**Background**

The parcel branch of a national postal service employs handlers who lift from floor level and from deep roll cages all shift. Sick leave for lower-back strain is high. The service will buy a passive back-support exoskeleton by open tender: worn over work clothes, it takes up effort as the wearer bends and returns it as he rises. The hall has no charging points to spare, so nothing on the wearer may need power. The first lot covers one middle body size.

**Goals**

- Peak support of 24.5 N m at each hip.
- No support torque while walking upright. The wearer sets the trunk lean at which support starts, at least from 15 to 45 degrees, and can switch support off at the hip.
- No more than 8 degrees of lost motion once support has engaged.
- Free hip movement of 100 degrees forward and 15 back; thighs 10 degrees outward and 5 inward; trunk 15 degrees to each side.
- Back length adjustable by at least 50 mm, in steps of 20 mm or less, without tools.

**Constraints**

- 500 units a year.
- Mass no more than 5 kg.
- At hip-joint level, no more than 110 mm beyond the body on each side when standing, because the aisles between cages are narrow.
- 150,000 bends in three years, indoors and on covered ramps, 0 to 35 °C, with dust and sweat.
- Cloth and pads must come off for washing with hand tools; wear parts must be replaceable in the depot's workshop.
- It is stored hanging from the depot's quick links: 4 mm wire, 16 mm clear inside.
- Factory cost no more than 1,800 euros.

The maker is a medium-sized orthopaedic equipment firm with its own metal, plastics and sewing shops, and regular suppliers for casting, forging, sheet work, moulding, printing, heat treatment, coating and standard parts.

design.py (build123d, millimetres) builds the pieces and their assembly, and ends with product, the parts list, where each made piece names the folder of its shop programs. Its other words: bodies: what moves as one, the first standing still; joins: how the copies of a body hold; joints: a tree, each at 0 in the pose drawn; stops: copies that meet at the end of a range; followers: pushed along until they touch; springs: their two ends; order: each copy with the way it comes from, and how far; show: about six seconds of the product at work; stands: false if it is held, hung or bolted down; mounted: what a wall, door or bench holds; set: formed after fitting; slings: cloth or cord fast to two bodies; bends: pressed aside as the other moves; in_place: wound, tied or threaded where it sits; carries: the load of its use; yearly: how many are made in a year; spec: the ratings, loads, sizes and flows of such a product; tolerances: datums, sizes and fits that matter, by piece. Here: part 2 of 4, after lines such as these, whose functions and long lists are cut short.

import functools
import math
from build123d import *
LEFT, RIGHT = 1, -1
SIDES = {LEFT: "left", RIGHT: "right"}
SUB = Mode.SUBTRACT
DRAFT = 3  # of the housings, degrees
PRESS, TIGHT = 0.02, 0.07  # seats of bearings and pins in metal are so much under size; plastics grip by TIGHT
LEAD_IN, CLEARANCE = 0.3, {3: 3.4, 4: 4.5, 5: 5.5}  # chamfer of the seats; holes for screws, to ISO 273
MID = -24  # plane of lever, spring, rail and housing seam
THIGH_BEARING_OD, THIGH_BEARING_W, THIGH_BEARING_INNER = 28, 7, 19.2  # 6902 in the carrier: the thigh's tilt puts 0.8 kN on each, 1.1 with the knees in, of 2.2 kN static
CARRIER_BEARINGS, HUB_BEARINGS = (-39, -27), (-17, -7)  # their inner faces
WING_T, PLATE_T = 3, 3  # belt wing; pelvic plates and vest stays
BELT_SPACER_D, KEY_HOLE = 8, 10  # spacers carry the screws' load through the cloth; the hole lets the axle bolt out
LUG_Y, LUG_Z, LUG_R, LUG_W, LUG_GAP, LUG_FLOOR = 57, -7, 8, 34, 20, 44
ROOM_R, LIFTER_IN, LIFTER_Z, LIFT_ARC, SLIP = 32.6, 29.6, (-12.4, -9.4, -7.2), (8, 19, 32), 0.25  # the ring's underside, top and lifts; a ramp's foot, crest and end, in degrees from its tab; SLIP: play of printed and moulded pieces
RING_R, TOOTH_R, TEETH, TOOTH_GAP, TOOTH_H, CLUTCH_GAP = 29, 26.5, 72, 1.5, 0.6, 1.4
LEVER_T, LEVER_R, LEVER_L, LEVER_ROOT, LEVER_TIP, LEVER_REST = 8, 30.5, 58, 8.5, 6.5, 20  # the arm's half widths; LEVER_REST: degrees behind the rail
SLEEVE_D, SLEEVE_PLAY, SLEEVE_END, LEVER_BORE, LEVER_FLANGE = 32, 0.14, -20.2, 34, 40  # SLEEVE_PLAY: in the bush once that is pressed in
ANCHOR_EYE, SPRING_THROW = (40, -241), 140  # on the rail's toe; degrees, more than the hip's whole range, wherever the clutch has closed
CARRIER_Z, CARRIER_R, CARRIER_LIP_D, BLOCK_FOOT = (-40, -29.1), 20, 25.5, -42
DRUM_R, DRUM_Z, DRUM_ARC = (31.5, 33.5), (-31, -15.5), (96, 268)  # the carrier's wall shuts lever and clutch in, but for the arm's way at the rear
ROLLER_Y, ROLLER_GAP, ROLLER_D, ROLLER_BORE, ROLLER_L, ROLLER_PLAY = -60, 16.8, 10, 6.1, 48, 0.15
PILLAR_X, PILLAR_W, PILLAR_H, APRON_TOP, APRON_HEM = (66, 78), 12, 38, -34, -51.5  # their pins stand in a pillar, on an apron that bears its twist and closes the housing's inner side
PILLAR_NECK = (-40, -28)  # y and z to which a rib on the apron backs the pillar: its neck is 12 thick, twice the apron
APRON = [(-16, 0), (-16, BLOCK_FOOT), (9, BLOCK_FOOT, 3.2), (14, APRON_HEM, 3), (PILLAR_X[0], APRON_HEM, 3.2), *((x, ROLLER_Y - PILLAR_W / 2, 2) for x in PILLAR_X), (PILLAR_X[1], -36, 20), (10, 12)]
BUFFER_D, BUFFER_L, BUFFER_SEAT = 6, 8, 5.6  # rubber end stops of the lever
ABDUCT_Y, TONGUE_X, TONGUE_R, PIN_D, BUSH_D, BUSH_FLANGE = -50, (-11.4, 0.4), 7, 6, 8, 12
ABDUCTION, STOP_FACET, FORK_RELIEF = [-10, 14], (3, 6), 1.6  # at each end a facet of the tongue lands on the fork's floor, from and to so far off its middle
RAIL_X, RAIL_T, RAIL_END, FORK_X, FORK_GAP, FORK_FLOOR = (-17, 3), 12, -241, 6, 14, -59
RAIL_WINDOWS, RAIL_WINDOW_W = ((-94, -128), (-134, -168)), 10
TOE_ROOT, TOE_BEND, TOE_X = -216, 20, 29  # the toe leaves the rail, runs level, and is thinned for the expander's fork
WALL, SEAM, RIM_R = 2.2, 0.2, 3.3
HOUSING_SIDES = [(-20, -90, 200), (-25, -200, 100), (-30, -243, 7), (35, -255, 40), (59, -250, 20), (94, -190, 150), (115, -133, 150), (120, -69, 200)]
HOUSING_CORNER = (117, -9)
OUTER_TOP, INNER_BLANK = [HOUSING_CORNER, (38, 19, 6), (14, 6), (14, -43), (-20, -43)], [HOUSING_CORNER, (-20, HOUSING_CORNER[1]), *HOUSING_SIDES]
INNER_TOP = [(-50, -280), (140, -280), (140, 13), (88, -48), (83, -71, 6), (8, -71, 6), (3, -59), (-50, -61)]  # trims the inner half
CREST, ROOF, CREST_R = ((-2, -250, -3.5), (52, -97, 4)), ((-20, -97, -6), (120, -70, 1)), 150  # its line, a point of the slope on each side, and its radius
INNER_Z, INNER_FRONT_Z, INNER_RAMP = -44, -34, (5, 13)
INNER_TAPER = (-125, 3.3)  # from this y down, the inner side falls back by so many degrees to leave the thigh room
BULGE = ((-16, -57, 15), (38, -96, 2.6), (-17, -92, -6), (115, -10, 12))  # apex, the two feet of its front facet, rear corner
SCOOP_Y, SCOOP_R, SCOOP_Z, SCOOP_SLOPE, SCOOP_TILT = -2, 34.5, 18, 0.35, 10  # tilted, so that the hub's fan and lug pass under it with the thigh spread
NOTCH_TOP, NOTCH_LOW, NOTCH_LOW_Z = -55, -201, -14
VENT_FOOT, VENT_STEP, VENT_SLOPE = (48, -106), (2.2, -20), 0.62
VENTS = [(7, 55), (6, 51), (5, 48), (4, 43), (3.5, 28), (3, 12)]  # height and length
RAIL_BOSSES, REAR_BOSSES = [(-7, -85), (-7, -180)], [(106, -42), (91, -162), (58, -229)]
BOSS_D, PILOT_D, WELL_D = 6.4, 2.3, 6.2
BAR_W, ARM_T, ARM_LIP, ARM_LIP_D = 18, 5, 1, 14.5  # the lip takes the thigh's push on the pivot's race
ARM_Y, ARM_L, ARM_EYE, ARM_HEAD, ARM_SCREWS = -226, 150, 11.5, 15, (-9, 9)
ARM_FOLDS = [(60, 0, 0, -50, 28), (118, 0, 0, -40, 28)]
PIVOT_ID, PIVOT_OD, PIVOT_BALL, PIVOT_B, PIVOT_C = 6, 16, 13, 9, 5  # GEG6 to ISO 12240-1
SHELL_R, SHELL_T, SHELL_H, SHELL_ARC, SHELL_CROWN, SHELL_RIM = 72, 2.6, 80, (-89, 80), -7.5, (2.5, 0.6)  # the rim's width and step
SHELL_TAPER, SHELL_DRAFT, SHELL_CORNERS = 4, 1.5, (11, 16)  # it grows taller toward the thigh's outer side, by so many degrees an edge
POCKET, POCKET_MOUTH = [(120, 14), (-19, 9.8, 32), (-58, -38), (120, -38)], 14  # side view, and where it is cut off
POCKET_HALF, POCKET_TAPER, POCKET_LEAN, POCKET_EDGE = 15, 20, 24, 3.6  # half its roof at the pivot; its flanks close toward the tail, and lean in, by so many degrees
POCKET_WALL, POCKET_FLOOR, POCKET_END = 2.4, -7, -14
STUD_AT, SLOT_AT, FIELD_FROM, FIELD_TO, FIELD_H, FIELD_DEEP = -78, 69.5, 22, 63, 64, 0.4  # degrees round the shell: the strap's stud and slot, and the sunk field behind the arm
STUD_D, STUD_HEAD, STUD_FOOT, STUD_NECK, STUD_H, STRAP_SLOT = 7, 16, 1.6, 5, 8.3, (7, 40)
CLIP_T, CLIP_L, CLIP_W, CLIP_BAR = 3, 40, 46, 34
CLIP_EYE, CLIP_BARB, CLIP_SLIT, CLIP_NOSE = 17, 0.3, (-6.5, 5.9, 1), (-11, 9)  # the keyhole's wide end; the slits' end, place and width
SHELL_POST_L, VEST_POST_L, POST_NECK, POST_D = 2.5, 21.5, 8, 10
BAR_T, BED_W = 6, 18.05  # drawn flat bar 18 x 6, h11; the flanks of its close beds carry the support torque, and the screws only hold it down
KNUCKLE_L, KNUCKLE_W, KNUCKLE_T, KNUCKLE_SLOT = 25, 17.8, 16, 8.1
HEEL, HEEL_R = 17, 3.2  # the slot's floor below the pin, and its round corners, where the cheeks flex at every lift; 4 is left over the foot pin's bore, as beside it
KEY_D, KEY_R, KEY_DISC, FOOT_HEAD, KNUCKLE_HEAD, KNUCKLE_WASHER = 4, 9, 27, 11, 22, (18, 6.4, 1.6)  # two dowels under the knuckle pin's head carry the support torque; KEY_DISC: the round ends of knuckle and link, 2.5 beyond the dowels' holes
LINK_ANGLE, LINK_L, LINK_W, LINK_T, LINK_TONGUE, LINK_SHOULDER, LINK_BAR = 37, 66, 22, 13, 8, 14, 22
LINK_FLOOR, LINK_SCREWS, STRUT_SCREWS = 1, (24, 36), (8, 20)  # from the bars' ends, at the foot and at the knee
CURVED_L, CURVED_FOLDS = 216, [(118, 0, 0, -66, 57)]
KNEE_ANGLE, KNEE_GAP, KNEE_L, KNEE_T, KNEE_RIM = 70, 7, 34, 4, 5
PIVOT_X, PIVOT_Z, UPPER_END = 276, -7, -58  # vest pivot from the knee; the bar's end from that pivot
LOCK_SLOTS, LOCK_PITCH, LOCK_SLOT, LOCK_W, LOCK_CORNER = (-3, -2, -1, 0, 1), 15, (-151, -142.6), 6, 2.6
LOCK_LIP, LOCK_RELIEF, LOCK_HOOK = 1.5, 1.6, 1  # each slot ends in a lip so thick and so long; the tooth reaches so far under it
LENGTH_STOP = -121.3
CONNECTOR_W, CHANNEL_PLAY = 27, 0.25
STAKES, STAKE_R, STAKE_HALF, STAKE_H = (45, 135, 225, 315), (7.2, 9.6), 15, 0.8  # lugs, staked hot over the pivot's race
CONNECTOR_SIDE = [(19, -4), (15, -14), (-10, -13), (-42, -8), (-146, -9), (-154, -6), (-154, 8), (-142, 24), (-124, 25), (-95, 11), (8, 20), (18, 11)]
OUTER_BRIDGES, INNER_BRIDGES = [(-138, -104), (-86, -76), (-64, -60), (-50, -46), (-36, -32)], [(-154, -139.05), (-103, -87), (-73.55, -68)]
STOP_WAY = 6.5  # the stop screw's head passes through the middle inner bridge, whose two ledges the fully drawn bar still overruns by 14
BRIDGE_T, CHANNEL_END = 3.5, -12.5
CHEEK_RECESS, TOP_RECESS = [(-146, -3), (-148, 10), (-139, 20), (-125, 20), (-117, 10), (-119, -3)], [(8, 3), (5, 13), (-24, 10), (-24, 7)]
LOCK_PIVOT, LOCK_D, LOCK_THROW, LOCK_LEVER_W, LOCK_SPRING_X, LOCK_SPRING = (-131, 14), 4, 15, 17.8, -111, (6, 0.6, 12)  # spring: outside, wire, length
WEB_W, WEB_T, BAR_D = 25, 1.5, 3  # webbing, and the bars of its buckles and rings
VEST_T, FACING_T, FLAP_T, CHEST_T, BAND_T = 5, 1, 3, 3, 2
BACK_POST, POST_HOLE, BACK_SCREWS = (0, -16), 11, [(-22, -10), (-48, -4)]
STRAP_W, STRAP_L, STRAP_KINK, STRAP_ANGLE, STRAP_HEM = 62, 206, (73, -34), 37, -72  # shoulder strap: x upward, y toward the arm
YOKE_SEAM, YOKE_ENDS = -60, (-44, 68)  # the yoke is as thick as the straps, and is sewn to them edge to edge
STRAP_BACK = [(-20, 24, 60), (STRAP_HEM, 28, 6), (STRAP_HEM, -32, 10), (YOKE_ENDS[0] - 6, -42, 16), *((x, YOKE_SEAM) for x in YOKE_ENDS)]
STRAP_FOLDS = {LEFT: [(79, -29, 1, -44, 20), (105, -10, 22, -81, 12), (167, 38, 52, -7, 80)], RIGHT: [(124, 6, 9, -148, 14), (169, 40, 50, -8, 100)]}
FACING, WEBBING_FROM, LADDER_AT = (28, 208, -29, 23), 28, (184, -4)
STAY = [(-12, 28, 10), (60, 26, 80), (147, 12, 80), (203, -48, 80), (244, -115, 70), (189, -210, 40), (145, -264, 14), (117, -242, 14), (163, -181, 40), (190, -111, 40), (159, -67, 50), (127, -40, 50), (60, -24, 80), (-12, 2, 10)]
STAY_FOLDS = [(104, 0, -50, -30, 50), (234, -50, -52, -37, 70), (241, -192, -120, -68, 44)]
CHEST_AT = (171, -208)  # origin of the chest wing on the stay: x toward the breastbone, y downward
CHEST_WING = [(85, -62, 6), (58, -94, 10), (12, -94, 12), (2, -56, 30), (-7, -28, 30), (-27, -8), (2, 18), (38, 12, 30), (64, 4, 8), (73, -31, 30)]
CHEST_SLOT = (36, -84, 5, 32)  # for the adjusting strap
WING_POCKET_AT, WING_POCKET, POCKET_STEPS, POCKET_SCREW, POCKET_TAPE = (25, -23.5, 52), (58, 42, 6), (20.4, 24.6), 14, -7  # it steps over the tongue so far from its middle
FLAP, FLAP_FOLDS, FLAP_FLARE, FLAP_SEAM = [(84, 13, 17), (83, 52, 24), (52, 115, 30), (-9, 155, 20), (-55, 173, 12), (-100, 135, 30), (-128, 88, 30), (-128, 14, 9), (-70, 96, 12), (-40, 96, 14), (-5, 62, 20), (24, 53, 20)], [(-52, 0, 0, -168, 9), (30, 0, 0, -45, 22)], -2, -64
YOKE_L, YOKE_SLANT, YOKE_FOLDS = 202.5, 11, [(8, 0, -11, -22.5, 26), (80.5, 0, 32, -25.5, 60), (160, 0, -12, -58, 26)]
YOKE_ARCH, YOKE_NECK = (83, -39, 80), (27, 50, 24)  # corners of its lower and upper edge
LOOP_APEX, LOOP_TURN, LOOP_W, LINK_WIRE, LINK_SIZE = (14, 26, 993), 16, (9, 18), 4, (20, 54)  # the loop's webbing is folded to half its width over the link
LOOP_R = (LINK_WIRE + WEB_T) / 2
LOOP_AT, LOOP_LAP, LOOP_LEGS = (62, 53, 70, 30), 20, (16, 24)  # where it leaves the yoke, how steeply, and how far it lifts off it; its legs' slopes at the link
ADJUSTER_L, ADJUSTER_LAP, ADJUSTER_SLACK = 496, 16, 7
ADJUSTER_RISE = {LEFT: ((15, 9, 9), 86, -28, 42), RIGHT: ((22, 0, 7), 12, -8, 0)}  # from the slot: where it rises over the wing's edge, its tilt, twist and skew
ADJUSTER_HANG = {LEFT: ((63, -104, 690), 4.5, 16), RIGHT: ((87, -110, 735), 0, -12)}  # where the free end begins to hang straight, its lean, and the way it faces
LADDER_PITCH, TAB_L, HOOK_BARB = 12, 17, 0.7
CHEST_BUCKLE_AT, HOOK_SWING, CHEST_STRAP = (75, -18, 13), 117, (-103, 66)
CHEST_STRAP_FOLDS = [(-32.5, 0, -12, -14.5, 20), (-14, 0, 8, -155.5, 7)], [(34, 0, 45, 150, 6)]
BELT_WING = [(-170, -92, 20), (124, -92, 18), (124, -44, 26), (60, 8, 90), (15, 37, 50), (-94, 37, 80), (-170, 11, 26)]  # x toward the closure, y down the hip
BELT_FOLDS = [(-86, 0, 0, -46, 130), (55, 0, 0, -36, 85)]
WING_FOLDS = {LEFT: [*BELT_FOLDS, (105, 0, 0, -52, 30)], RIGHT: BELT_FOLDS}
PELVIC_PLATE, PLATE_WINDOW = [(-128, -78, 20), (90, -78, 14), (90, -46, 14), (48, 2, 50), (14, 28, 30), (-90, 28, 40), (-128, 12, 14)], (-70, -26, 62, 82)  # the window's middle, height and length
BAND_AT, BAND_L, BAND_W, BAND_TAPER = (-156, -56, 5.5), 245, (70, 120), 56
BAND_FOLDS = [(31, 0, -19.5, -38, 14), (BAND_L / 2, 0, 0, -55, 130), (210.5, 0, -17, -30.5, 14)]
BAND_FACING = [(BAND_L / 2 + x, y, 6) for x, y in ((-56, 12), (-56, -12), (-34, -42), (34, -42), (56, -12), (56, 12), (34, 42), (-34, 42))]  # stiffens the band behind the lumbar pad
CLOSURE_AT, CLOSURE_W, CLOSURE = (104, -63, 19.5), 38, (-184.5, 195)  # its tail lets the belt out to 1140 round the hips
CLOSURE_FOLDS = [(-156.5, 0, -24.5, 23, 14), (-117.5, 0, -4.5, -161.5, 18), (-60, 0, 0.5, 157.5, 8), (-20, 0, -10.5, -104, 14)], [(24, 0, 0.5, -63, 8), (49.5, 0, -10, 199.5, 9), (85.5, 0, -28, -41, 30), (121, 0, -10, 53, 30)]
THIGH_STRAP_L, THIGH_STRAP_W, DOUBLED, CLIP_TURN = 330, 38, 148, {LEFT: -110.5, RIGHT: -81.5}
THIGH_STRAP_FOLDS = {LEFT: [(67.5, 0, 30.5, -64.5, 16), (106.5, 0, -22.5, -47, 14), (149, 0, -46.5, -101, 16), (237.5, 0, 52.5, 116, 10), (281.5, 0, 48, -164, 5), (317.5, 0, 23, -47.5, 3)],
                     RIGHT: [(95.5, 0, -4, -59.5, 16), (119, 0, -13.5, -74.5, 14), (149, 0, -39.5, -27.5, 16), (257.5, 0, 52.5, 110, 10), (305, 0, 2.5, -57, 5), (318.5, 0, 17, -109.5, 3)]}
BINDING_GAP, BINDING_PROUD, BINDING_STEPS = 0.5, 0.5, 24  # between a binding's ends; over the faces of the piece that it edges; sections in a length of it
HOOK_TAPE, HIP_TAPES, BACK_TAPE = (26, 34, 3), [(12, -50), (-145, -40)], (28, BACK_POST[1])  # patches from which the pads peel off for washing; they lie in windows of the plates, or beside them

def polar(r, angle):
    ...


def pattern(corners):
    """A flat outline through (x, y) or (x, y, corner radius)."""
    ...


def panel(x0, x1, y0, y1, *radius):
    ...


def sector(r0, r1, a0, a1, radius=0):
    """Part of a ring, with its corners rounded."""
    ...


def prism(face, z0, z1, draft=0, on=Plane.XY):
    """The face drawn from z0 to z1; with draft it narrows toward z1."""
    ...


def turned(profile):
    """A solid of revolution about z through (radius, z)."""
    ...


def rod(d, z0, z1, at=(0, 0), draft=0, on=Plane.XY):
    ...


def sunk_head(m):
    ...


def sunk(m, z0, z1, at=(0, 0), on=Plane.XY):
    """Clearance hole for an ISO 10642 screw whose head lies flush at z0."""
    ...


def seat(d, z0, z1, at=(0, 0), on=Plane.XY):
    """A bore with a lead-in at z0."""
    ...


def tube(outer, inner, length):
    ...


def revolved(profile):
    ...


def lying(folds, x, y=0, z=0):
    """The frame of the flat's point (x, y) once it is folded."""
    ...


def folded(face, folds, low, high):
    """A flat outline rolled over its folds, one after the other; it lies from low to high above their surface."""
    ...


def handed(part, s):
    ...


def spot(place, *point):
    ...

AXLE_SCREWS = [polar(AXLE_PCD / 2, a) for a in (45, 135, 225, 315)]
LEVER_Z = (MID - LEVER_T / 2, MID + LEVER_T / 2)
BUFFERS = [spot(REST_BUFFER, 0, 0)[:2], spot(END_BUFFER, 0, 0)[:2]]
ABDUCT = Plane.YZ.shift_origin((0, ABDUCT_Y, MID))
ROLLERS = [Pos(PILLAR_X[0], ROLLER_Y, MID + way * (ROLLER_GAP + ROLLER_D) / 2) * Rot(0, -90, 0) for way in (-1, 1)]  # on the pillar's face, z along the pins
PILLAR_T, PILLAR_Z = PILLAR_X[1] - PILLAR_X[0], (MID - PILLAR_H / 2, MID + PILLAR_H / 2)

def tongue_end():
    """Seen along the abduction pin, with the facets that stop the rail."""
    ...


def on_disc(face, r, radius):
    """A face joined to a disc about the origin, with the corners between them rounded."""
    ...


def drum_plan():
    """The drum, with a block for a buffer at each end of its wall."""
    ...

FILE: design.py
@functools.cache
def make_thigh_carrier(s=LEFT):
    root = [(TONGUE_X[0] - 2.2, BLOCK_FOOT), (TONGUE_X[0], BLOCK_FOOT + 1), (TONGUE_X[1], BLOCK_FOOT + 1), (TONGUE_X[1] + 2.2, BLOCK_FOOT)]
    tongue = [(TONGUE_X[0], ABDUCT_Y), (TONGUE_X[0], BLOCK_FOOT, 2), *root, (TONGUE_X[1], BLOCK_FOOT, 2), (TONGUE_X[1], ABDUCT_Y)]
    back, floor = on_disc(pattern(APRON), CARRIER_R, 6.2), on_disc(drum_plan(), RING_R, 3.2)
    with BuildPart() as carrier:
        add([prism(back, CARRIER_Z[0], APRON_TOP), prism((back & floor).face(), APRON_TOP, DRUM_Z[0]), prism(floor, DRUM_Z[0], CARRIER_Z[1])])
        add(prism((drum_plan() - Face(Wire.make_circle(DRUM_R[0]))).face(), CARRIER_Z[1], MID + TONGUE_R))
        add(prism(sector(*DRUM_R, *DRUM_ARC), MID + TONGUE_R, DRUM_Z[1]))
        add(prism(pattern(tongue), MID - TONGUE_R, MID + TONGUE_R))
        add(prism(tongue_end(), *TONGUE_X, on=ABDUCT))
        add(rod(BUSH_D, *TONGUE_X, on=ABDUCT), mode=SUB)
        add(rod(SLEEVE_D - SLEEVE_PLAY, CARRIER_Z[1], SLEEVE_END))
        add(prism(panel(*PILLAR_X, ROLLER_Y - PILLAR_W / 2, ROLLER_Y + PILLAR_W / 2, 2), *PILLAR_Z))
        add(prism((back & panel(*PILLAR_X, ROLLER_Y, PILLAR_NECK[0])).face(), APRON_TOP, PILLAR_NECK[1]))
        add([at * rod(PIN_D - PRESS, -PILLAR_T, 0) for at in ROLLERS], mode=SUB)
        add([seat(THIGH_BEARING_OD - PRESS, SLEEVE_END, CARRIER_BEARINGS[0]), rod(CARRIER_LIP_D, *CARRIER_Z)], mode=SUB)
        add([rod(BUFFER_SEAT, MID + TONGUE_R, LEVER_Z[0], at) for at in BUFFERS], mode=SUB)
    return handed(carrier.part, s)


def make_roller():
    return tube(ROLLER_D, ROLLER_BORE, ROLLER_L)


ROLLER_GRIP = ROLLER_L + 2 * ROLLER_PLAY


def clip_end(r, length):
    """The end of a pin that grips so much, with its groove for a DIN 471 ring."""
    end = length + 2.4
    return [(r, length + 0.1), (2.85, length + 0.1), (2.85, length + 0.9), (r, length + 0.9), (r, end - 0.5), (r - 0.5, end), (0, end)]


ROLLER_PIN = [(0, -PILLAR_T), (PIN_D / 2 - LEAD_IN, -PILLAR_T), (PIN_D / 2, 1 - PILLAR_T), *clip_end(PIN_D / 2, ROLLER_GRIP)]  # ground shaft, h6


def make_roller_pin():
    return revolved(ROLLER_PIN)


FORK = (sum(TONGUE_X) / 2 - FORK_GAP / 2, sum(TONGUE_X) / 2 + FORK_GAP / 2)
RAIL_Z, RAIL_MID = (MID - RAIL_T / 2, MID + RAIL_T / 2), sum(RAIL_X) / 2


def toe_cheek():
    return panel(TOE_X, ANCHOR_EYE[0] + 20, RAIL_END - 20, TOE_ROOT)


def make_thigh_rail():
    x, y = ANCHOR_EYE
    toe = [(RAIL_X[1], RAIL_END - 3), (x, y - LEVER_TIP), (x, y + LEVER_TIP), (TOE_BEND, y + LEVER_TIP, 12), (RAIL_X[1], TOE_ROOT, 12)]
    outline = [(RAIL_X[0], ABDUCT_Y), (RAIL_X[0], RAIL_END, 2), *toe, (RAIL_X[1], -80, 20), (FORK_X, -68, 20), (FORK_X, ABDUCT_Y)]
    with BuildPart() as rail:
        add([prism(pattern(outline), *RAIL_Z), rod(2 * LEVER_TIP, *RAIL_Z, ANCHOR_EYE), rod(RAIL_T, RAIL_X[0], FORK_X, on=ABDUCT)])
        add([prism(toe_cheek(), *levels) for levels in zip(RAIL_Z, LEVER_Z)], mode=SUB)
        add(seat(PIN_D - PRESS, *LEVER_Z[::-1], ANCHOR_EYE), mode=SUB)
        add(prism(panel(*FORK, FORK_FLOOR, 0), *RAIL_Z), mode=SUB)
        add([rod(2 * FORK_RELIEF, *RAIL_Z, (side + way * FORK_RELIEF, FORK_FLOOR)) for side, way in zip(FORK, (1, -1))], mode=SUB)  # so that the tongue lands on a flat floor
        add(rod(PIN_D - PRESS, RAIL_X[0], FORK_X, on=ABDUCT), mode=SUB)
        add([prism(panel(RAIL_MID - RAIL_WINDOW_W / 2, RAIL_MID + RAIL_WINDOW_W / 2, low, high, 4), *RAIL_Z) for high, low in RAIL_WINDOWS], mode=SUB)
        add([rod(3.4, *RAIL_Z, at) for at in RAIL_BOSSES] + [rod(4, *RAIL_Z, (RAIL_MID, ARM_Y + y)) for y in ARM_SCREWS], mode=SUB)
    return rail.part


def facet(a, b, c, wall):
    """The upward plane through three points, a wall lower."""
    normal = (Vector(b) - a).cross(Vector(c) - a).normalized()
    return Plane(a, z_dir=normal if normal.Z > 0 else -normal).offset(-wall)


def inset(corners, wall):
    return Face(pattern(corners).outer_wire().offset_2d(-wall, kind=Kind.INTERSECTION))


def scoop(wall):
    return Pos(0, SCOOP_Y, SCOOP_Z - wall) * Rot(SCOOP_TILT, 0, 0) * turned([(0, 0), (SCOOP_R - 1, 0), (SCOOP_R + 49, 50 * SCOOP_SLOPE), (0, 50)])


def outer_form(face, wall):
    """The crowned outer side, with the faceted bulge that reaches over the hub."""
    apex, foot, knee, rear = BULGE
    block = prism(face, MID + SEAM, 28, DRAFT)
    bulge = block.split(facet(apex, foot, rear, wall), Keep.BOTTOM).split(facet(apex, knee, foot, wall), Keep.BOTTOM)
    roof = prism(panel(-60, 160, -290, 60), MID - 20, 60).split(facet(*CREST, ROOF[0], wall), Keep.BOTTOM).split(facet(*CREST, ROOF[1], wall), Keep.BOTTOM)
    side = (block & roof.fillet(CREST_R - wall, roof.edges().sort_by_distance(CREST[1])[:1])).solid()
    rim = [edge for flank in side.faces() if abs(flank.normal_at().Z) < 0.5 for edge in flank.edges() if edge.bounding_box().min.Z > MID + 5 and edge.bounding_box().min.Y < NOTCH_TOP - 5]
    return side.fillet(RIM_R - wall, rim).fuse(bulge).clean()


@functools.cache
def outer_room():
    """Open at the top, and notched in front for the hub's fan and for the thigh arm."""
    room = outer_form(inset([HOUSING_CORNER, (HOUSING_CORNER[0], 30), (-30, 30), (-30, NOTCH_TOP - WALL), (-20, NOTCH_TOP - WALL), *HOUSING_SIDES], WALL), WALL).cut(scoop(WALL + 0.3))
    return room.fuse(prism(panel(-40, -15, -235, NOTCH_LOW), MID + SEAM, NOTCH_LOW_Z, 3))


@functools.cache
def outer_housing():
    skin, half_wall = (outer_form(pattern(OUTER_TOP + HOUSING_SIDES), wall) for wall in (0, WALL / 2))
    with BuildPart() as shell:
        add(skin)
        add(rod(2 * SCOOP_R + 1, 30, MID, (0, SCOOP_Y), 1), mode=SUB)
        add(scoop(0), mode=SUB)
        add(outer_room(), mode=SUB)
        for k, (high, long) in enumerate(VENTS):
            vent = pattern([(0, 0), (long, long * VENT_SLOPE), (long, long * VENT_SLOPE + high * 0.7), (0, high)])
            add(Pos(Vector(VENT_FOOT) + Vector(VENT_STEP) * k) * prism(vent, 8, -10, 1), mode=SUB)
        for at, foot in [(at, RAIL_Z[1]) for at in RAIL_BOSSES] + [(at, MID) for at in REAR_BOSSES]:
            roof = max(hit.Z for hit, _ in skin.find_intersection_points(Axis((*at, 0), (0, 0, 1))))
            add(rod(BOSS_D + 0.3, roof + 2, foot, at, 0.6) & half_wall)
            add(rod(PILOT_D + 0.1, foot, min(roof - WALL, foot + 14), at, 0.5), mode=SUB)
    return shell.part


def make_outer_housing(s=LEFT):
    return handed(outer_housing(), s)


def inner_back(y):
    return INNER_Z + max(0, INNER_TAPER[0] - y) * math.tan(math.radians(INNER_TAPER[1]))


def inner_form(face, wall):
    """Shallow over the rail, deep over the spring."""
    side = pattern([(-60, MID + 1), (-60, INNER_FRONT_Z + wall), (INNER_RAMP[0] + wall / 2, INNER_FRONT_Z + wall), (INNER_RAMP[1] + wall / 2, INNER_Z + wall), (150, INNER_Z + wall), (150, MID + 1)])
    taper = facet(*((x, y, inner_back(y)) for x, y in ((0, INNER_TAPER[0]), (100, INNER_TAPER[0]), (0, RAIL_END))), -wall)
    form = (prism(face, MID - SEAM, INNER_Z - 1, DRAFT) & prism(side, -100, 300, on=Plane.XZ)).split(taper, Keep.TOP).solid()
    return form.fillet(RIM_R - wall, [edge for flank in form.faces() if abs(flank.normal_at().Z) < 0.2 for edge in flank.edges() if edge.bounding_box().max.Z < MID - 5])


@functools.cache
def inner_room():
    return inner_form(inset(INNER_BLANK, WALL), WALL)


WELLS = [(at, INNER_FRONT_Z, RAIL_Z[0]) for at in RAIL_BOSSES] + [(at, inner_back(at[1]), MID) for at in REAR_BOSSES]


def screw_well(at, back, face):
    return rod(WELL_D + 0.2, back - 0.5, face - 2, at, 0.6)


@functools.cache
def inner_housing():
    with BuildPart() as shell:
        add(inner_form(pattern(INNER_BLANK), 0))
        add(prism(pattern(INNER_TOP), MID - SEAM, INNER_Z - 1, DRAFT), mode=Mode.INTERSECT)
        add(inner_room(), mode=SUB)
        add(prism(panel(-50, INNER_RAMP[0], -270, ARM_Y + ARM_HEAD + 4, 3), INNER_Z, MID, DRAFT), mode=SUB)  # the thigh arm's way out
        for at, back, face in WELLS:
            add(rod(WELL_D + 3.6, back + 1, face, at, 0.6))
            add([screw_well(at, back, face), rod(3.2, back, face, at)], mode=SUB)
    return shell.part


def make_inner_housing(s=LEFT):
    return handed(inner_housing(), s)


# ---------------------------------------------------------------- thigh arm and shell

ARM = [(-RAIL_X[1], -ARM_HEAD, 3), (-RAIL_X[0], -ARM_HEAD, 3), (8 - RAIL_X[0], -BAR_W / 2, 8), (ARM_L - 15, -BAR_W / 2, 8), (ARM_L - 10, -ARM_EYE, 8), (ARM_L + ARM_EYE, -ARM_EYE, ARM_EYE - 0.5)]
ARM += [(x, -y, r) for x, y, r in ARM[::-1]]


ARM_END = lying(ARM_FOLDS, ARM_L)


def make_thigh_arm():
    with BuildPart() as arm:
        add(folded(pattern(ARM), ARM_FOLDS, -ARM_T / 2, ARM_T / 2))
        add([sunk(4, -ARM_T / 2, ARM_T / 2, (-RAIL_MID, y)) for y in ARM_SCREWS], mode=SUB)
        add([ARM_END * seat(PIVOT_OD - PRESS, -ARM_T / 2, ARM_T / 2 - ARM_LIP), ARM_END * rod(ARM_LIP_D, -ARM_T, ARM_T)], mode=SUB)
    return arm.part


SHELL_AXIS = Pos(0, 0, SHELL_CROWN - SHELL_R)


def on_shell(angle, y=0, z=0):
    """A frame on the shell's outer face; the angle runs from the pivot toward the thigh's outer side."""
    return SHELL_AXIS * Rot(0, angle, 0) * Pos(0, y, SHELL_R + z)


def pocket_body(wall=0):
    """A wedge that runs out into the shell, or with a wall the room inside it."""
    body = prism(inset(POCKET, wall) if wall else pattern(POCKET), -120, 120, on=Plane.XZ)
    for way in (-1, 1):
        flank = Plane((0, way * POCKET_HALF, POCKET[1][1]), z_dir=(-math.tan(math.radians(POCKET_TAPER)), way, math.tan(math.radians(POCKET_LEAN))))
        body = body.split(flank.offset(-wall), Keep.BOTTOM)
    roof = [edge for edge in body.edges() if abs(edge.center().Y) > 1 and edge.center().Z > -30 and edge.center().X < 100]
    return body.fillet(POCKET_EDGE - wall, roof)


def pocket_mouth():
    """The tunnel in which the arm's eye lies."""
    return (pocket_body(POCKET_WALL) & prism(pattern([(POCKET_END, 20), (POCKET_END, POCKET_FLOOR + 0.1, 1.2), (130, POCKET_FLOOR - 1.4), (130, 20)]), -120, 120, on=Plane.XZ)).solid()


def pocket_hollow():
    """Cores out the pocket's tail."""
    return pocket_body(POCKET_WALL).split(Plane.YZ.offset(POCKET_END - POCKET_WALL).rotated((0, -DRAFT, 0)), Keep.BOTTOM)


def shell_screw_hole():
    return sunk(4, SHELL_CROWN - SHELL_T - 0.15, POCKET_FLOOR + 1)


STUD_SEAT, SHELL_SLOT = on_shell(STUD_AT, 0, -SHELL_T), on_shell(SLOT_AT, 0, -(SHELL_T + FIELD_DEEP) / 2)


def strap_slot():
    """Square to the wall."""
    width, length = STRAP_SLOT  # so wide that the halves of the mould meet in it
    return SHELL_SLOT * prism(panel(-width / 2, width / 2, -length / 2, length / 2, 0.6), -SHELL_T, SHELL_T)


def shell_core(wall):
    return SHELL_AXIS * rod(2 * (SHELL_R - wall), -SHELL_H, SHELL_H, on=Plane.XZ)


def shell_band(high, inner, outer):
    """A band between two depths under the shell's outer face, so high at the pivot."""
    band = SHELL_AXIS * Rot(0, SHELL_ARC[0] - 92, 0) * Solid.revolve(panel(SHELL_R - inner, SHELL_R - outer, -SHELL_H, SHELL_H), SHELL_ARC[1] - SHELL_ARC[0] + 4, Axis.Y)
    for way in (-1, 1):
        band = band.split(Plane((0, way * high / 2, SHELL_CROWN), z_dir=(-math.tan(math.radians(SHELL_TAPER)), way, math.tan(math.radians(SHELL_DRAFT)))), Keep.BOTTOM)
    return band


def shell_ends():
    """What lies beyond its two ends and their cut corners."""
    ends = []
    for end, corner, way in zip(SHELL_ARC, SHELL_CORNERS, (-1, 1)):
        half = SHELL_H / 2 + on_shell(end).position.X * math.tan(math.radians(SHELL_TAPER))
        tip = [(0, half - corner, 8), (-way * (corner + 20), half + 20), (way * 60, half + 20)]
        ends.append(on_shell(end) * prism(pattern(tip + [(x, -y, *r) for x, y, *r in tip[::-1]]), -14, 60))
    return ends


@functools.cache
def shell_moulding():
    r, (rim, step) = SHELL_R, SHELL_RIM
    with BuildPart() as shell:
        add([shell_band(SHELL_H, SHELL_T, step), shell_band(SHELL_H - 2 * rim, 2 * step, 0)])
        add(shell_ends(), mode=SUB)
        field = pattern([(r - FIELD_DEEP, 0.5 - FIELD_H / 2), (r + 1, -1 - FIELD_H / 2), (r + 1, 1 + FIELD_H / 2), (r - FIELD_DEEP, FIELD_H / 2 - 0.5)])
        add((SHELL_AXIS * Rot(0, -80, 0) * Solid.revolve(field, FIELD_TO - 10, Axis.Y)).split(Plane.YZ.offset(r * math.sin(math.radians(FIELD_FROM))).rotated((0, -3, 0))), mode=SUB)
        add(pocket_body().split(Plane.YZ.offset(POCKET_MOUTH).rotated((0, -2 * DRAFT, 0)), Keep.BOTTOM).cut(shell_core(1)))
        add(pocket_mouth(), mode=SUB)
        add([pocket_hollow(), shell_screw_hole(), strap_slot()], mode=SUB)
    return shell.part


def make_thigh_shell():
    with BuildPart() as shell:
        add(shell_moulding())
        add(STUD_SEAT * sunk(3, 0, SHELL_T + 1).fuse(rod(sunk_head(3), -1, 0)), mode=SUB)  # the screw lies flush with the side that bears on the thigh
    return shell.part


SPIGOT = [(PIVOT_ID / 2 - 0.005, -PIVOT_B / 2), (PIVOT_ID / 2 - 0.005, PIVOT_B / 2 - 0.5), (PIVOT_ID / 2 - 0.3, PIVOT_B / 2 - 0.2), (2, PIVOT_B / 2 - 0.2)]
SHELL_POST = [(2, -PIVOT_B / 2 - SHELL_POST_L), (POST_NECK / 2, -PIVOT_B / 2 - SHELL_POST_L), (POST_NECK / 2, -PIVOT_B / 2), *SPIGOT]
POST_FOOT = -PIVOT_B / 2 - VEST_POST_L
VEST_POST = [(0, POST_FOOT + 9), (2, POST_FOOT + 9), (2, POST_FOOT), (POST_D / 2 - 0.3, POST_FOOT), (POST_D / 2, POST_FOOT + 0.3), (POST_D / 2, -9), (POST_NECK / 2, -8), (POST_NECK / 2, -PIVOT_B / 2), *SPIGOT, (2, -3), (0, -3)]


def make_shell_post():
    return revolved(SHELL_POST)


def make_vest_post():
    return revolved(VEST_POST)


STUD = [(1.5, 0), (6, 0), (6, STUD_FOOT), (STUD_D / 2, STUD_FOOT), (STUD_D / 2, STUD_NECK), (STUD_HEAD / 2, STUD_NECK), (STUD_HEAD / 2, STUD_H - 1.5), (STUD_HEAD / 2 - 1.5, STUD_H), (1.5, STUD_H)]


def make_strap_stud():
    return revolved(STUD)


def make_strap_clip():
    """A keyhole that goes over the stud, and a slot for the 38 mm strap."""
    with BuildPart() as clip:
        with BuildSketch():
            edge = [(*CLIP_NOSE, 5), (CLIP_BAR - 12, CLIP_W / 2, 6), (CLIP_L, CLIP_W / 2, 3)]
            add(pattern(edge + [(x, -y, r) for x, y, r in edge[::-1]]))
            Circle(STUD_D / 2 + SLIP, mode=SUB)
            add(panel(0, CLIP_EYE, CLIP_BARB - STUD_D / 2, STUD_D / 2 - CLIP_BARB), mode=SUB)  # the stud clicks through between two fingers
            end, y, width = CLIP_SLIT
            add([panel(end, CLIP_EYE, way * y, way * (y + width), 0.45) for way in (-1, 1)], mode=SUB)
            with Locations((CLIP_EYE, 0)):
                Circle(STUD_HEAD / 2 + SLIP, mode=SUB)
            with Locations((CLIP_BAR - 2, 0)):
                RectangleRounded(4, THIGH_STRAP_W + 2, 1, mode=SUB)
        extrude(amount=CLIP_T)
    return clip.part


# ---------------------------------------------------------------- strut

KNUCKLE_KEYS = [(x, KNUCKLE_L + y) for x, y in (polar(KEY_R, half - 2 * LINK_ANGLE) for half in (90, 270))]  # across the knuckle, where they take the strut's twist too
LINK_KEYS = [polar(KEY_R, half + way * LINK_ANGLE) for half in (0, 180) for way in (-1, 1)]  # one pair for the left side, one for the right


def knuckle_slot():
    return panel(KNUCKLE_L - HEEL, 50, -KNUCKLE_SLOT / 2, KNUCKLE_SLOT / 2, HEEL_R)


def make_knuckle():
    eye = Plane.YZ
    with BuildPart() as knuckle:
        with BuildSketch(Plane.XY.offset(-KNUCKLE_T / 2)):
            add(pattern([(-KNUCKLE_W / 2, 0), (KNUCKLE_W / 2, 0), (KNUCKLE_W / 2, 12, 6), (KEY_DISC / 2, 19, 6), (KEY_DISC / 2, KNUCKLE_L), (-KEY_DISC / 2, KNUCKLE_L), (-KEY_DISC / 2, 19, 6), (-KNUCKLE_W / 2, 12, 6)]))
            with Locations((0, KNUCKLE_L)):
                Circle(KEY_DISC / 2)
        extrude(amount=KNUCKLE_T)
        add(rod(KNUCKLE_T, -KNUCKLE_W / 2, KNUCKLE_W / 2, on=eye))
        add(prism(knuckle_slot(), -20, 20, on=eye), mode=SUB)
        add([rod(BUSH_D, -20, 20, on=eye), rod(PIN_D, -20, 20, (0, KNUCKLE_L)), *(rod(KEY_D, -20, 20, at) for at in KNUCKLE_KEYS)], mode=SUB)
    return knuckle.part


def make_foot_link():
    with BuildPart() as link:
        with BuildSketch():
            add(on_disc(pattern([(0, -LINK_W / 2), (LINK_L, -LINK_W / 2, 1), (LINK_L, LINK_W / 2, 1), (0, LINK_W / 2)]), KEY_DISC / 2, 6))
        extrude(amount=LINK_T / 2, both=True)
        add([rod(KEY_D, -LINK_T, LINK_T, at) for at in LINK_KEYS], mode=SUB)
        add([prism(panel(-20, LINK_SHOULDER, -20, 20), z * LINK_TONGUE / 2, z * LINK_T) for z in (-1, 1)], mode=SUB)
        add(prism(panel(LINK_BAR - 3, LINK_L + 9, -BED_W / 2, BED_W / 2, 3), LINK_FLOOR, -LINK_T), mode=SUB)
        add([sunk(4, LINK_T / 2, LINK_FLOOR, (LINK_BAR + x, 0)) for x in LINK_SCREWS] + [rod(PIN_D, -LINK_T, LINK_T)], mode=SUB)
    return link.part


def pin(length, head):
    """A headed pin with a groove for a DIN 471 ring."""
    r = PIN_D / 2 - 0.015
    return [(0, -1.5), (head / 2 - 0.5, -1.5), (head / 2, -1), (head / 2, 0), (r, 0), *clip_end(r, length)]


KNUCKLE_GRIP = KNUCKLE_T + KNUCKLE_WASHER[2]


def make_foot_pin():
    return revolved(pin(LUG_W, FOOT_HEAD))


def make_knuckle_pin():
    return revolved(pin(KNUCKLE_GRIP, KNUCKLE_HEAD))


CURVED_SCREWS = [*LINK_SCREWS, *(CURVED_L - x for x in STRUT_SCREWS)]


def make_curved_bar():
    with BuildPart() as bar:
        add(folded(panel(0, CURVED_L, -BAR_W / 2, BAR_W / 2), CURVED_FOLDS, -BAR_T / 2, BAR_T / 2))
        add([lying(CURVED_FOLDS, x) * rod(4, -BAR_T, BAR_T) for x in CURVED_SCREWS], mode=SUB)
    return bar.part


KNEE_ARMS = (KNEE_ANGLE / 2, 180 - KNEE_ANGLE / 2)
KNEE_SCREWS = [polar(KNEE_GAP + x, a) for a in KNEE_ARMS for x in STRUT_SCREWS]


def knee_outline(length, width):
    def corner(a, y):
        return tuple((Rot(0, 0, a) * Pos(length, y)).position)[:2]
    rise = width / 2 / math.cos(math.radians(KNEE_ANGLE / 2))
    return pattern([(0, -rise, 6), corner(KNEE_ARMS[0], -width / 2), corner(KNEE_ARMS[0], width / 2), (0, rise, 3.2), corner(KNEE_ARMS[1], -width / 2), corner(KNEE_ARMS[1], width / 2)])


def make_knee_fitting():
    with BuildPart() as knee:
        add(prism(knee_outline(KNEE_L, LINK_W + 1), -KNEE_RIM, KNEE_T))
        add(prism(knee_outline(KNEE_L + 5, BED_W), -KNEE_RIM, 0), mode=SUB)
        add([sunk(4, KNEE_T, 0, at) for at in KNEE_SCREWS], mode=SUB)
    return knee.part


UPPER_SCREWS = [KNEE_GAP + x - PIVOT_X for x in STRUT_SCREWS]


def lock_slots(longer=0):
    return [panel(LOCK_SLOT[0] + k * LOCK_PITCH, LOCK_SLOT[1] + k * LOCK_PITCH + longer, -LOCK_W / 2, LOCK_W / 2, LOCK_CORNER) for k in LOCK_SLOTS]

def make_upper_bar():
    with BuildPart() as bar:
        add(prism(panel(KNEE_GAP - PIVOT_X, UPPER_END, -BAR_W / 2, BAR_W / 2), -BAR_T / 2, BAR_T / 2))
        add([prism(slot, -BAR_T, BAR_T) for slot in lock_slots()], mode=SUB)
        add([prism(slot, -BAR_T, BAR_T / 2 - LOCK_LIP) for slot in lock_slots(LOCK_RELIEF)], mode=SUB)
        add([rod(4, -BAR_T, BAR_T, (x, 0)) for x in UPPER_SCREWS] + [rod(3, -BAR_T, BAR_T, (LENGTH_STOP, 0))], mode=SUB)
    return bar.part


CHANNEL_Y, CHANNEL_Z = BAR_W / 2 + CHANNEL_PLAY, BAR_T / 2 + CHANNEL_PLAY


def window(x0, x1, floor, way):
    """A drafted opening between the connector's walls, from its floor out to one side."""
    grow = 40 * math.tan(math.radians(0.6))
    return prism(panel(x0 - grow, x1 + grow, -CHANNEL_Y - grow, CHANNEL_Y + grow), floor + way * 40, floor, 0.6)


def connector_windows():
    """Bridges lie by turns on the bar's outer and inner side, so that the two halves of the mould form the channel."""
    ends = [-170, *(x for bridge in OUTER_BRIDGES for x in bridge), CHANNEL_END]
    from_outside = [window(a, b, -CHANNEL_Z, 1) for a, b in zip(ends[::2], ends[1::2])] + [window(-170, CHANNEL_END, CHANNEL_Z + BRIDGE_T, 1)]
    from_outside += [window(CHANNEL_END + 3, 14, PIVOT_Z + PIVOT_C / 2, 1), rod(PIVOT_OD - TIGHT, 0, PIVOT_Z - PIVOT_C / 2)]
    ends = [*(x for bridge in INNER_BRIDGES for x in bridge), CHANNEL_END]
    from_inside = [window(a, b, CHANNEL_Z, -1) for a, b in zip(ends[1::2], ends[2::2])] + [window(-170, CHANNEL_END, -CHANNEL_Z - BRIDGE_T, -1)]
    from_inside += [prism(panel(INNER_BRIDGES[1][0] - 3, INNER_BRIDGES[1][1] + 3, -STOP_WAY / 2, STOP_WAY / 2), -BAR_T / 2, -20, -0.6)]
    crescent = [(11.2, 3), (9, 7), (6.2, 9.2), (6.2, 10.8), (12.3, 10.8), (14.2, 6)]  # cores out the nose, as two pins do the corners behind the bearing
    from_inside += [prism(pattern(crescent + [(x, -y) for x, y in crescent[::-1]]), -20, PIVOT_Z - 0.5, 0.6), *(rod(4.6, -20, PIVOT_Z - 0.5, (-9.2, y), 0.6) for y in (-8.5, 8.5))]
    return from_outside, from_inside + [turned([(0, -20), (10, -20), (8.6, PIVOT_Z - PIVOT_C / 2 - 1.5), (7, PIVOT_Z - PIVOT_C / 2 - 1.2), (7, PIVOT_Z), (0, PIVOT_Z)])]


def connector_recesses(way):
    side = Plane.XZ
    return [prism(pattern(c), way * 20, way * (CONNECTOR_W / 2 - 1.5), 3, side) for c in (CHEEK_RECESS, TOP_RECESS)] + [rod(LOCK_D + 0.2, way * 20, 0, LOCK_PIVOT, on=side)]


def connector_body():
    plan = pattern([(-154, -CONNECTOR_W / 2, 2), (13, -CONNECTOR_W / 2), (19, -8), (19, 8), (13, CONNECTOR_W / 2), (-154, CONNECTOR_W / 2, 2)])
    return prism(plan, 0, 30, 0.8).fuse(prism(plan, 0, -20, 0.8)) & prism(pattern([(x + math.copysign(0.5, x), z) if x in (19, -154) else (x, z) for x, z in CONNECTOR_SIDE]), -20, 20, on=Plane.XZ)


@functools.cache
def make_connector(staked=True):
    """As moulded, the lugs stand beside the race's bore, and so much taller."""
    inner, outer, rim = STAKE_R[0] if staked else PIVOT_OD / 2, STAKE_R[1], PIVOT_Z + PIVOT_C / 2
    high = STAKE_H * (outer ** 2 - STAKE_R[0] ** 2) / (outer ** 2 - inner ** 2)
    with BuildPart() as connector:
        add(connector_body())
        for cutter in [c for half in connector_windows() for c in half] + connector_recesses(1) + connector_recesses(-1):
            add(cutter, mode=SUB)
        add([prism(sector(inner, outer, a - STAKE_HALF, a + STAKE_HALF), rim, rim + high) for a in STAKES])
    return connector.part


def make_lock_lever():
    """About its pivot. The tooth is a hook whose flanks are arcs about that pivot; push and pull meet them with an edge of the bar, square to the arc, so neither lifts it."""
    face = BAR_T / 2 - LOCK_PIVOT[1]
    outer, inner = math.hypot(LOCK_SLOT[0] + SLIP - LOCK_PIVOT[0], face), math.hypot(LOCK_SLOT[1] - SLIP - LOCK_PIVOT[0], face - LOCK_LIP)
    section = Rot(0, 180, 0) * panel(inner, outer, SLIP - LOCK_W / 2, LOCK_W / 2 - SLIP, LOCK_CORNER - SLIP)
    seat_z = CHANNEL_Z + BRIDGE_T + LOCK_SPRING[2] - LOCK_PIVOT[1]
    side = [(-21, face), (-12, face), (-7, -6), (6, -5), (16, 2.5), (33, 3, 1), (35, 8, 2), (8, 8, 20), (-10, 8, 10), (-21, -2, 6)]
    with BuildPart() as lever:
        add(Rot(0, -25, 0) * Solid.revolve(section, -35, Axis.Y))
        split(bisect_by=Plane.XY.offset(face - LOCK_LIP - LOCK_HOOK))
        add(prism(pattern(side), -LOCK_LEVER_W / 2, LOCK_LEVER_W / 2, on=Plane.XZ))
        add(rod(LOCK_D + SLIP, -20, 20, on=Plane.XZ), mode=SUB)
        add(rod(LOCK_SPRING[0] + 1, -5, seat_z, (LOCK_SPRING_X - LOCK_PIVOT[0], 0)), mode=SUB)
    return lever.part


# ---------------------------------------------------------------- vest, belt and straps

WRAP_R = (BAR_D + WEB_T) / 2
WRAP = (math.pi * WRAP_R / 2, 0, 0, 180, WRAP_R)  # round a buckle's bar, from x = 0


def cloth(corners, folds, t, holes=(), s=LEFT):
    """Outline, folds, thickness, and holes of (x, y, d) or slots of (x, y, d, length); the right piece is the left one's pattern turned over."""
    return [(x, s * y, *r) for x, y, *r in corners], [(x, s * y, s * skew, angle, r) for x, y, skew, angle, r in folds], t, [(x, s * y, *size) for x, y, *size in holes]


def webbing_slot(x, y, width, length):
    return [(x + u * length / 2, y + v * width / 2, 2) for u, v in ((-1, -1), (1, -1), (1, 1), (-1, 1))]


def pierced(corners, holes):
    with BuildSketch(mode=Mode.PRIVATE) as flat:
        add(pattern(corners))
        for x, y, d, *length in holes:
            add(pattern(webbing_slot(x, y, d, *length)) if length else Pos(x, y) * Face(Wire.make_circle(d / 2)), mode=SUB)
    return flat.sketch.face()


def draped(corners, folds, t, holes):
    with BuildPart() as piece:
        add(folded(pierced(corners, holes), folds, -t / 2, t / 2))
    return piece.part


def end_to_end(lengths):
    """One solid, without the faces in which its lengths meet."""
    faces = [(face, face.center()) for length in lengths for face in length.faces()]
    return Solid(Shell([face for face, at in faces if sum((at - other).length < 0.01 for _, other in faces) == 1]))


def edging(corners, folds, t, bare=()):
    """The half-round binding along a piece's edge, all round or outside a bare area."""
    flat, low, high = pattern(corners), (0, 0, -t / 2), (0, 0, t / 2)
    rim, sections = Wire.combine((flat.outer_wire() - pattern(bare)).edges())[0] if bare else flat.outer_wire(), []
    steps = BINDING_STEPS * math.ceil(rim.length / 4 / BINDING_STEPS)
    for k in range(steps + 1):
        at = k / steps * (1 - BINDING_GAP / rim.length)
        place, aside = rim @ at, (rim % at).cross(Vector(0, 0, t / 2))
        crest = -aside if flat.is_inside(place + aside / t) else aside
        sections.append(lying(folds, place.X, place.Y) * Wire([Edge.make_three_point_arc(low, crest, high), Edge.make_line(high, low)]))
    with BuildPart() as binding:
        add(end_to_end([Solid.make_loft(sections[k:k + BINDING_STEPS + 1]) for k in range(0, steps, BINDING_STEPS)]))
    return binding.part


def over(folds, z):
    """The folds of a layer that lies z further out."""
    layer, shift = [], Vector()
    for x, y, skew, angle, r in folds:
        grown = Vector(*polar(-z * math.radians(angle), skew))
        layer.append((*tuple(Vector(x, y) + shift + grown / 2)[:2], skew, angle, r - z * math.copysign(1, angle)))
        shift += grown
    return layer


def layered(points, folds, z):
    """Points of a flat, in the flat of a layer that lies z further out."""
    def moved(x, y):
        place = Vector(x, y)
        for fx, fy, skew, angle, r in folds:
            passed = min(max(Vector(x - fx, y - fy).dot(Vector(*polar(1, skew))) / math.radians(abs(angle)) / r + 0.5, 0), 1)
            place += Vector(*polar(-z * math.radians(angle) * passed, skew))
        return tuple(place)[:2]
    return [(*moved(x, y), *size) for x, y, *size in points]


def ply(corners, folds, z, t, holes=(), s=LEFT):
    """A layer that is drawn in the flat of the piece that it follows."""
    return cloth(layered(corners, folds, z), over(folds, z), t, layered(holes, folds, z), s)


def along(line, *points):
    return [(*spot(line, u, v)[:2], *r) for u, v, *r in points]


def ribbon(*stations):
    """A strap's outline through (x, width)."""
    return [(x, -w / 2) for x, w in stations] + [(x, w / 2) for x, w in stations[::-1]]


def oblong(length, width, radius):
    return [(x, y, radius) for x, y in ribbon((-length / 2, width), (length / 2, width))]


def sewn_eye(line, lap=12, slope=25, radius=4):
    """The folds that take a strap round a bar at the line's origin and lay it back on itself, and the length that this takes."""
    cos, sin = polar(1, slope)
    wrap, ease = math.radians(180 + slope) * WRAP_R, math.radians(slope) * radius
    run = (WRAP_R * (1 + cos) - radius * (1 - cos) - WEB_T - 0.1) / sin
    folds = along(line, (wrap / 2, 0, 180 + slope, WRAP_R), (wrap + run + ease / 2, 0, -slope, radius))
    return [(x, y, line.orientation.Z, angle, r) for x, y, angle, r in folds], wrap + run + ease + lap


def doubled(folds, at, length):
    """The folds of a strap that turns round a bar at x = at, and runs so far back along itself."""
    back = over([(at - x, y, -skew, angle, r) for x, y, skew, angle, r in folds[::-1] if at - x < length], 2 * WRAP_R)
    return [*folds, (at + WRAP[0], *WRAP[1:]), *((at + 2 * WRAP[0] + x, y, skew, -angle, r) for x, y, skew, angle, r in back)]


EYE_L = sewn_eye(Location())[1]
SHOULDER = Pos(*STRAP_KINK) * Rot(0, 0, STRAP_ANGLE)  # middle line of the strap's front part
LADDER_LINE = SHOULDER * Pos(*LADDER_AT)
FACING_Z, WEBBING_Z = (VEST_T + FACING_T) / 2, (VEST_T + WEB_T) / 2 + FACING_T
STRAP_FRONT = along(SHOULDER, (0, -STRAP_W / 2, 30), (STRAP_L, -STRAP_W / 2, 8), (STRAP_L, STRAP_W / 2, 8), (STRAP_W / 2 * math.tan(math.radians(STRAP_ANGLE / 2)), STRAP_W / 2, 30))
SHOULDER_STRAP = {s: cloth(STRAP_BACK + STRAP_FRONT, STRAP_FOLDS[s], VEST_T, [(*BACK_POST, POST_HOLE), *((*at, CLEARANCE[4]) for at in BACK_SCREWS)], s) for s in SIDES}
STRAP_FACING = {s: cloth(along(SHOULDER, (FACING[0], FACING[2]), (FACING[1], FACING[2], 4), (FACING[1], FACING[3], 4), (FACING[0], FACING[3])), over(STRAP_FOLDS[s], FACING_Z), FACING_T, s=s) for s in SIDES}
STRAP_WEBBING = {s: cloth(along(LADDER_LINE, *ribbon((WEBBING_FROM - LADDER_AT[0], WEB_W), (EYE_L, WEB_W))), over(STRAP_FOLDS[s], WEBBING_Z) + sewn_eye(LADDER_LINE)[0], WEB_T, s=s) for s in SIDES}
VEST_STAY = {s: cloth(STAY, STAY_FOLDS, PLATE_T, s=s) for s in SIDES}
POCKET_FOLDS = [(way * x, 0, 0, angle, 2) for way in (-1, 1) for x, angle in [*zip(POCKET_STEPS, (45, -45))][::way]]
TONGUE_POCKET = cloth(oblong(*WING_POCKET), POCKET_FOLDS, FACING_T, [(0, POCKET_SCREW, CLEARANCE[4])])
CHEST_PANEL = {s: cloth(CHEST_WING, [], CHEST_T, [CHEST_SLOT], s) for s in SIDES}
SIDE_FLAP = {s: cloth(FLAP, FLAP_FOLDS, FLAP_T, s=s) for s in SIDES}
YOKE_SIDE = Rot(0, 0, -YOKE_SLANT)
YOKE = [YOKE_ARCH, *along(YOKE_SIDE, *((0, y) for y in YOKE_ENDS)), YOKE_NECK]
YOKE += [(YOKE_L - x, *rest) for x, *rest in YOKE[::-1]]
BACK_YOKE = cloth(YOKE, YOKE_FOLDS, VEST_T)
BUCKLE_TAB = cloth(ribbon((-TAB_L, WEB_W), (EYE_L, WEB_W)), sewn_eye(Location())[0], WEB_T)
CHEST_CLOSURE = cloth(ribbon(*((x, WEB_W) for x in CHEST_STRAP)), [*CHEST_STRAP_FOLDS[0], WRAP, *CHEST_STRAP_FOLDS[1]], WEB_T)


def limp(a, b, width_a=WEB_W, width_b=WEB_W):
    """Webbing that curves and twists from one frame's x to the next one's: its length, and its solid."""
    a, b = Plane(a), Plane(b)
    reach = (b.origin - a.origin).length / 3 / math.cos(math.radians(a.x_dir.get_angle(b.x_dir) / 4)) ** 2
    line, sections = Edge.make_bezier(a.origin, a.origin + a.x_dir * reach, b.origin - b.x_dir * reach, b.origin), []
    for t in (k / 10 for k in range(11)):
        ease, heading = t * t * (3 - 2 * t), line % t
        wide = a.y_dir * (1 - ease) + b.y_dir * math.copysign(ease, a.y_dir.dot(b.y_dir))
        sections.append(Plane(line @ t, wide - heading * wide.dot(heading), heading) * Wire.make_rect(width_a + (width_b - width_a) * ease, WEB_T))
    return line.length, Solid.make_loft(sections)


@functools.cache
def adjuster_run(s):
    """In the buckle's frame: the strap from its sewn end to where it hangs straight, that place, and the length that is left for hanging."""
    (at, lean, facing), (rise, tilt, twist, skew) = ADJUSTER_HANG[s], ADJUSTER_RISE[s]
    slot = LADDER[s].inverse() * CHEST[s] * Pos(*CHEST_SLOT[:2]) * Rot(0, 0, -90)
    hang = LADDER[s].inverse() * Pos(at) * Rot(0, lean, facing) * Plane((0, 0, 0), (0, 0, -1), (0, 1, 0)).location
    edge, back = -CHEST_SLOT[2] / 2, Rot(0, 0, 180)
    slack = [Pos(edge, 0, WRAP_R) * back, Pos(-ADJUSTER_SLACK, 0, WRAP_R) * back, Pos(-ADJUSTER_SLACK, 0, 2.5 * WRAP_R)]
    on_wing = [*(slack if s == LEFT else [Pos(0, 0, 0.5) * Rot(0, -80, 0)]), Pos(rise) * Rot(0, tilt, 0) * Rot(twist, 0, skew)]
    in_buckle = [Pos(2.4 * LADDER_PITCH, 0, -WRAP_R) * back, Pos(LADDER_PITCH, 0, -WRAP_R) * back, Pos(LADDER_PITCH, 0, WRAP_R), Pos(2.7 * LADDER_PITCH, 0, WRAP_R)]
    frames = [*(slot * at for at in (Pos(edge - ADJUSTER_LAP, 0, -WRAP_R), Pos(edge, 0, -WRAP_R), *on_wing)), *in_buckle, *[slot * on_wing[-1] * Pos(0, 0, 2 * WRAP_R) * back] * (s == LEFT), hang]
    lengths, solids = zip(*map(limp, frames, frames[1:]))
    return solids, hang, ADJUSTER_L - sum(lengths) - EYE_L


BELT_PANEL = {s: cloth(BELT_WING, WING_FOLDS[s], WING_T, [(0, 0, KEY_HOLE), *((*at, BELT_SPACER_D - 0.3) for at in AXLE_SCREWS)], s) for s in SIDES}
PLATE_Z, TAPE_WINDOW = -(WING_T + PLATE_T) / 2, (HOOK_TAPE[1] + 2, HOOK_TAPE[0] + 2)
HIP_PLATE = {s: ply(PELVIC_PLATE, BELT_FOLDS, PLATE_Z, PLATE_T, [(0, 0, KEY_HOLE), PLATE_WINDOW, (*HIP_TAPES[0], *TAPE_WINDOW)], s) for s in SIDES}
PLATE_SCREWS = [lying(over(BELT_FOLDS, PLATE_Z), *at, -PLATE_T / 2) for at in layered(AXLE_SCREWS, BELT_FOLDS, PLATE_Z)]
BACK_BAND = cloth([(x, y, 8 if x in (0, BAND_L) else 30) for x, y in ribbon((0, BAND_W[0]), (BAND_TAPER, BAND_W[1]), (BAND_L - BAND_TAPER, BAND_W[1]), (BAND_L, BAND_W[0]))], BAND_FOLDS, BAND_T)
BAND_PANEL_Z = (BAND_T + FACING_T) / 2
BAND_PANEL = cloth(BAND_FACING, over(BAND_FOLDS, BAND_PANEL_Z), FACING_T)
BELT_CLOSURE = cloth(ribbon((CLOSURE[0], CLOSURE_W), (-60, CLOSURE_W), (-24, WEB_W), (CLOSURE[1] + EYE_L, WEB_W)), [*CLOSURE_FOLDS[0], WRAP, *CLOSURE_FOLDS[1], *sewn_eye(Pos(CLOSURE[1], 0))[0]], WEB_T, s=RIGHT)
CLIP_WRAP = (-WRAP[0], *WRAP[1:])
THIGH_BAND = ribbon((-2 * WRAP[0] - 14, THIGH_STRAP_W), (THIGH_STRAP_L + 2 * WRAP[0] + DOUBLED, THIGH_STRAP_W))
THIGH_FOLDS = {s: [CLIP_WRAP, *doubled(THIGH_STRAP_FOLDS[s], THIGH_STRAP_L, DOUBLED)] for s in SIDES}
THIGH_STRAP = {s: cloth(THIGH_BAND, THIGH_FOLDS[s], WEB_T, s=s) for s in SIDES}


def make_shoulder_strap(s=LEFT):
    return draped(*SHOULDER_STRAP[s])


def make_strap_facing(s=LEFT):
    return draped(*STRAP_FACING[s])


def make_strap_webbing(s=LEFT):
    return draped(*STRAP_WEBBING[s])


def make_adjusting_strap(s=LEFT):
    run, hang, free = adjuster_run(s)
    end = hang * folded(pattern(ribbon((0, WEB_W), (free + EYE_L, WEB_W))), sewn_eye(Pos(free, 0))[0], -WEB_T / 2, WEB_T / 2)
    with BuildPart() as strap:
        add(end_to_end([*run, end]))
    return strap.part if s == LEFT else mirror(strap.part, Plane.XZ)


def make_wing_pocket():
    return draped(*TONGUE_POCKET)


def make_chest_wing(s=LEFT):
    return draped(*CHEST_PANEL[s])


def make_side_flap(s=LEFT):
    return draped(*SIDE_FLAP[s])


def make_yoke():
    return draped(*BACK_YOKE)


def make_yoke_binding(way):
    """Along its upper or its lower edge."""
    beyond = along(YOKE_SIDE, (0.1, 0), (0.1, way * YOKE_L), (-9, way * YOKE_L), (-9, -way * YOKE_L))
    return edging(YOKE, YOKE_FOLDS, VEST_T + 2 * BINDING_PROUD, beyond + [(YOKE_L - x, y) for x, y in beyond[::-1]])


def make_neck_loop():
    (x, y, slope, lift), (narrow, wide) = LOOP_AT, LOOP_W
    left, right = ([YOKE_ROOT * lying(YOKE_FOLDS, at, y, (VEST_T + WEB_T) / 2) * Rot(0, 0, way * slope) * frame for frame in (Pos(-way * LOOP_LAP, 0), Pos(), Pos(0, 0, wide) * Rot(0, -way * lift, 0) * Pos(0, 0, -wide))][::way]
                   for at, way in ((x, 1), (YOKE_L - x, -1)))
    frames, widths = [*left, *(APEX * Rot(0, turn, 0) * Pos(0, 0, LOOP_R) for turn in (LOOP_LEGS[0] - 90, 90 - LOOP_LEGS[1])), *right], [wide] * 3 + [narrow] * 2 + [wide] * 3
    with BuildPart() as loop:
        add(end_to_end([solid for _, solid in map(limp, frames, frames[1:], widths, widths[1:])]))
    return loop.part


def make_buckle_tab():
    return draped(*BUCKLE_TAB)


def make_chest_strap():
    return draped(*CHEST_CLOSURE)


def make_belt_wing(s=LEFT):
    return draped(*BELT_PANEL[s])


def make_back_band():
    return draped(*BACK_BAND)


def make_band_panel():
    return draped(*BAND_PANEL)


def make_belt_strap():
    return draped(*BELT_CLOSURE)


def make_thigh_strap(s=LEFT):
    return draped(*THIGH_STRAP[s])


def make_hook_tape():
    """A hook-and-loop patch, closed."""
    with BuildPart() as tape:
        with BuildSketch():
            RectangleRounded(*HOOK_TAPE[:2], 3)
        extrude(amount=HOOK_TAPE[2])
    return tape.part


STAY_SCREW = {s: Pos(-BACK_POST[0], -s * BACK_POST[1], -PLATE_T / 2) for s in SIDES}
ON_TONGUE = Pos(*WING_POCKET_AT[:2]) * Rot(0, 0, WING_POCKET_AT[2])
STAY_THREADS = {s: [lying(VEST_STAY[s][1], x, s * y, PLATE_T / 2) for x, y in (*((-x, -y) for x, y in BACK_SCREWS), spot(Pos(*CHEST_AT) * Rot(0, 0, -90) * ON_TONGUE, 0, POCKET_SCREW)[:2])] for s in SIDES}
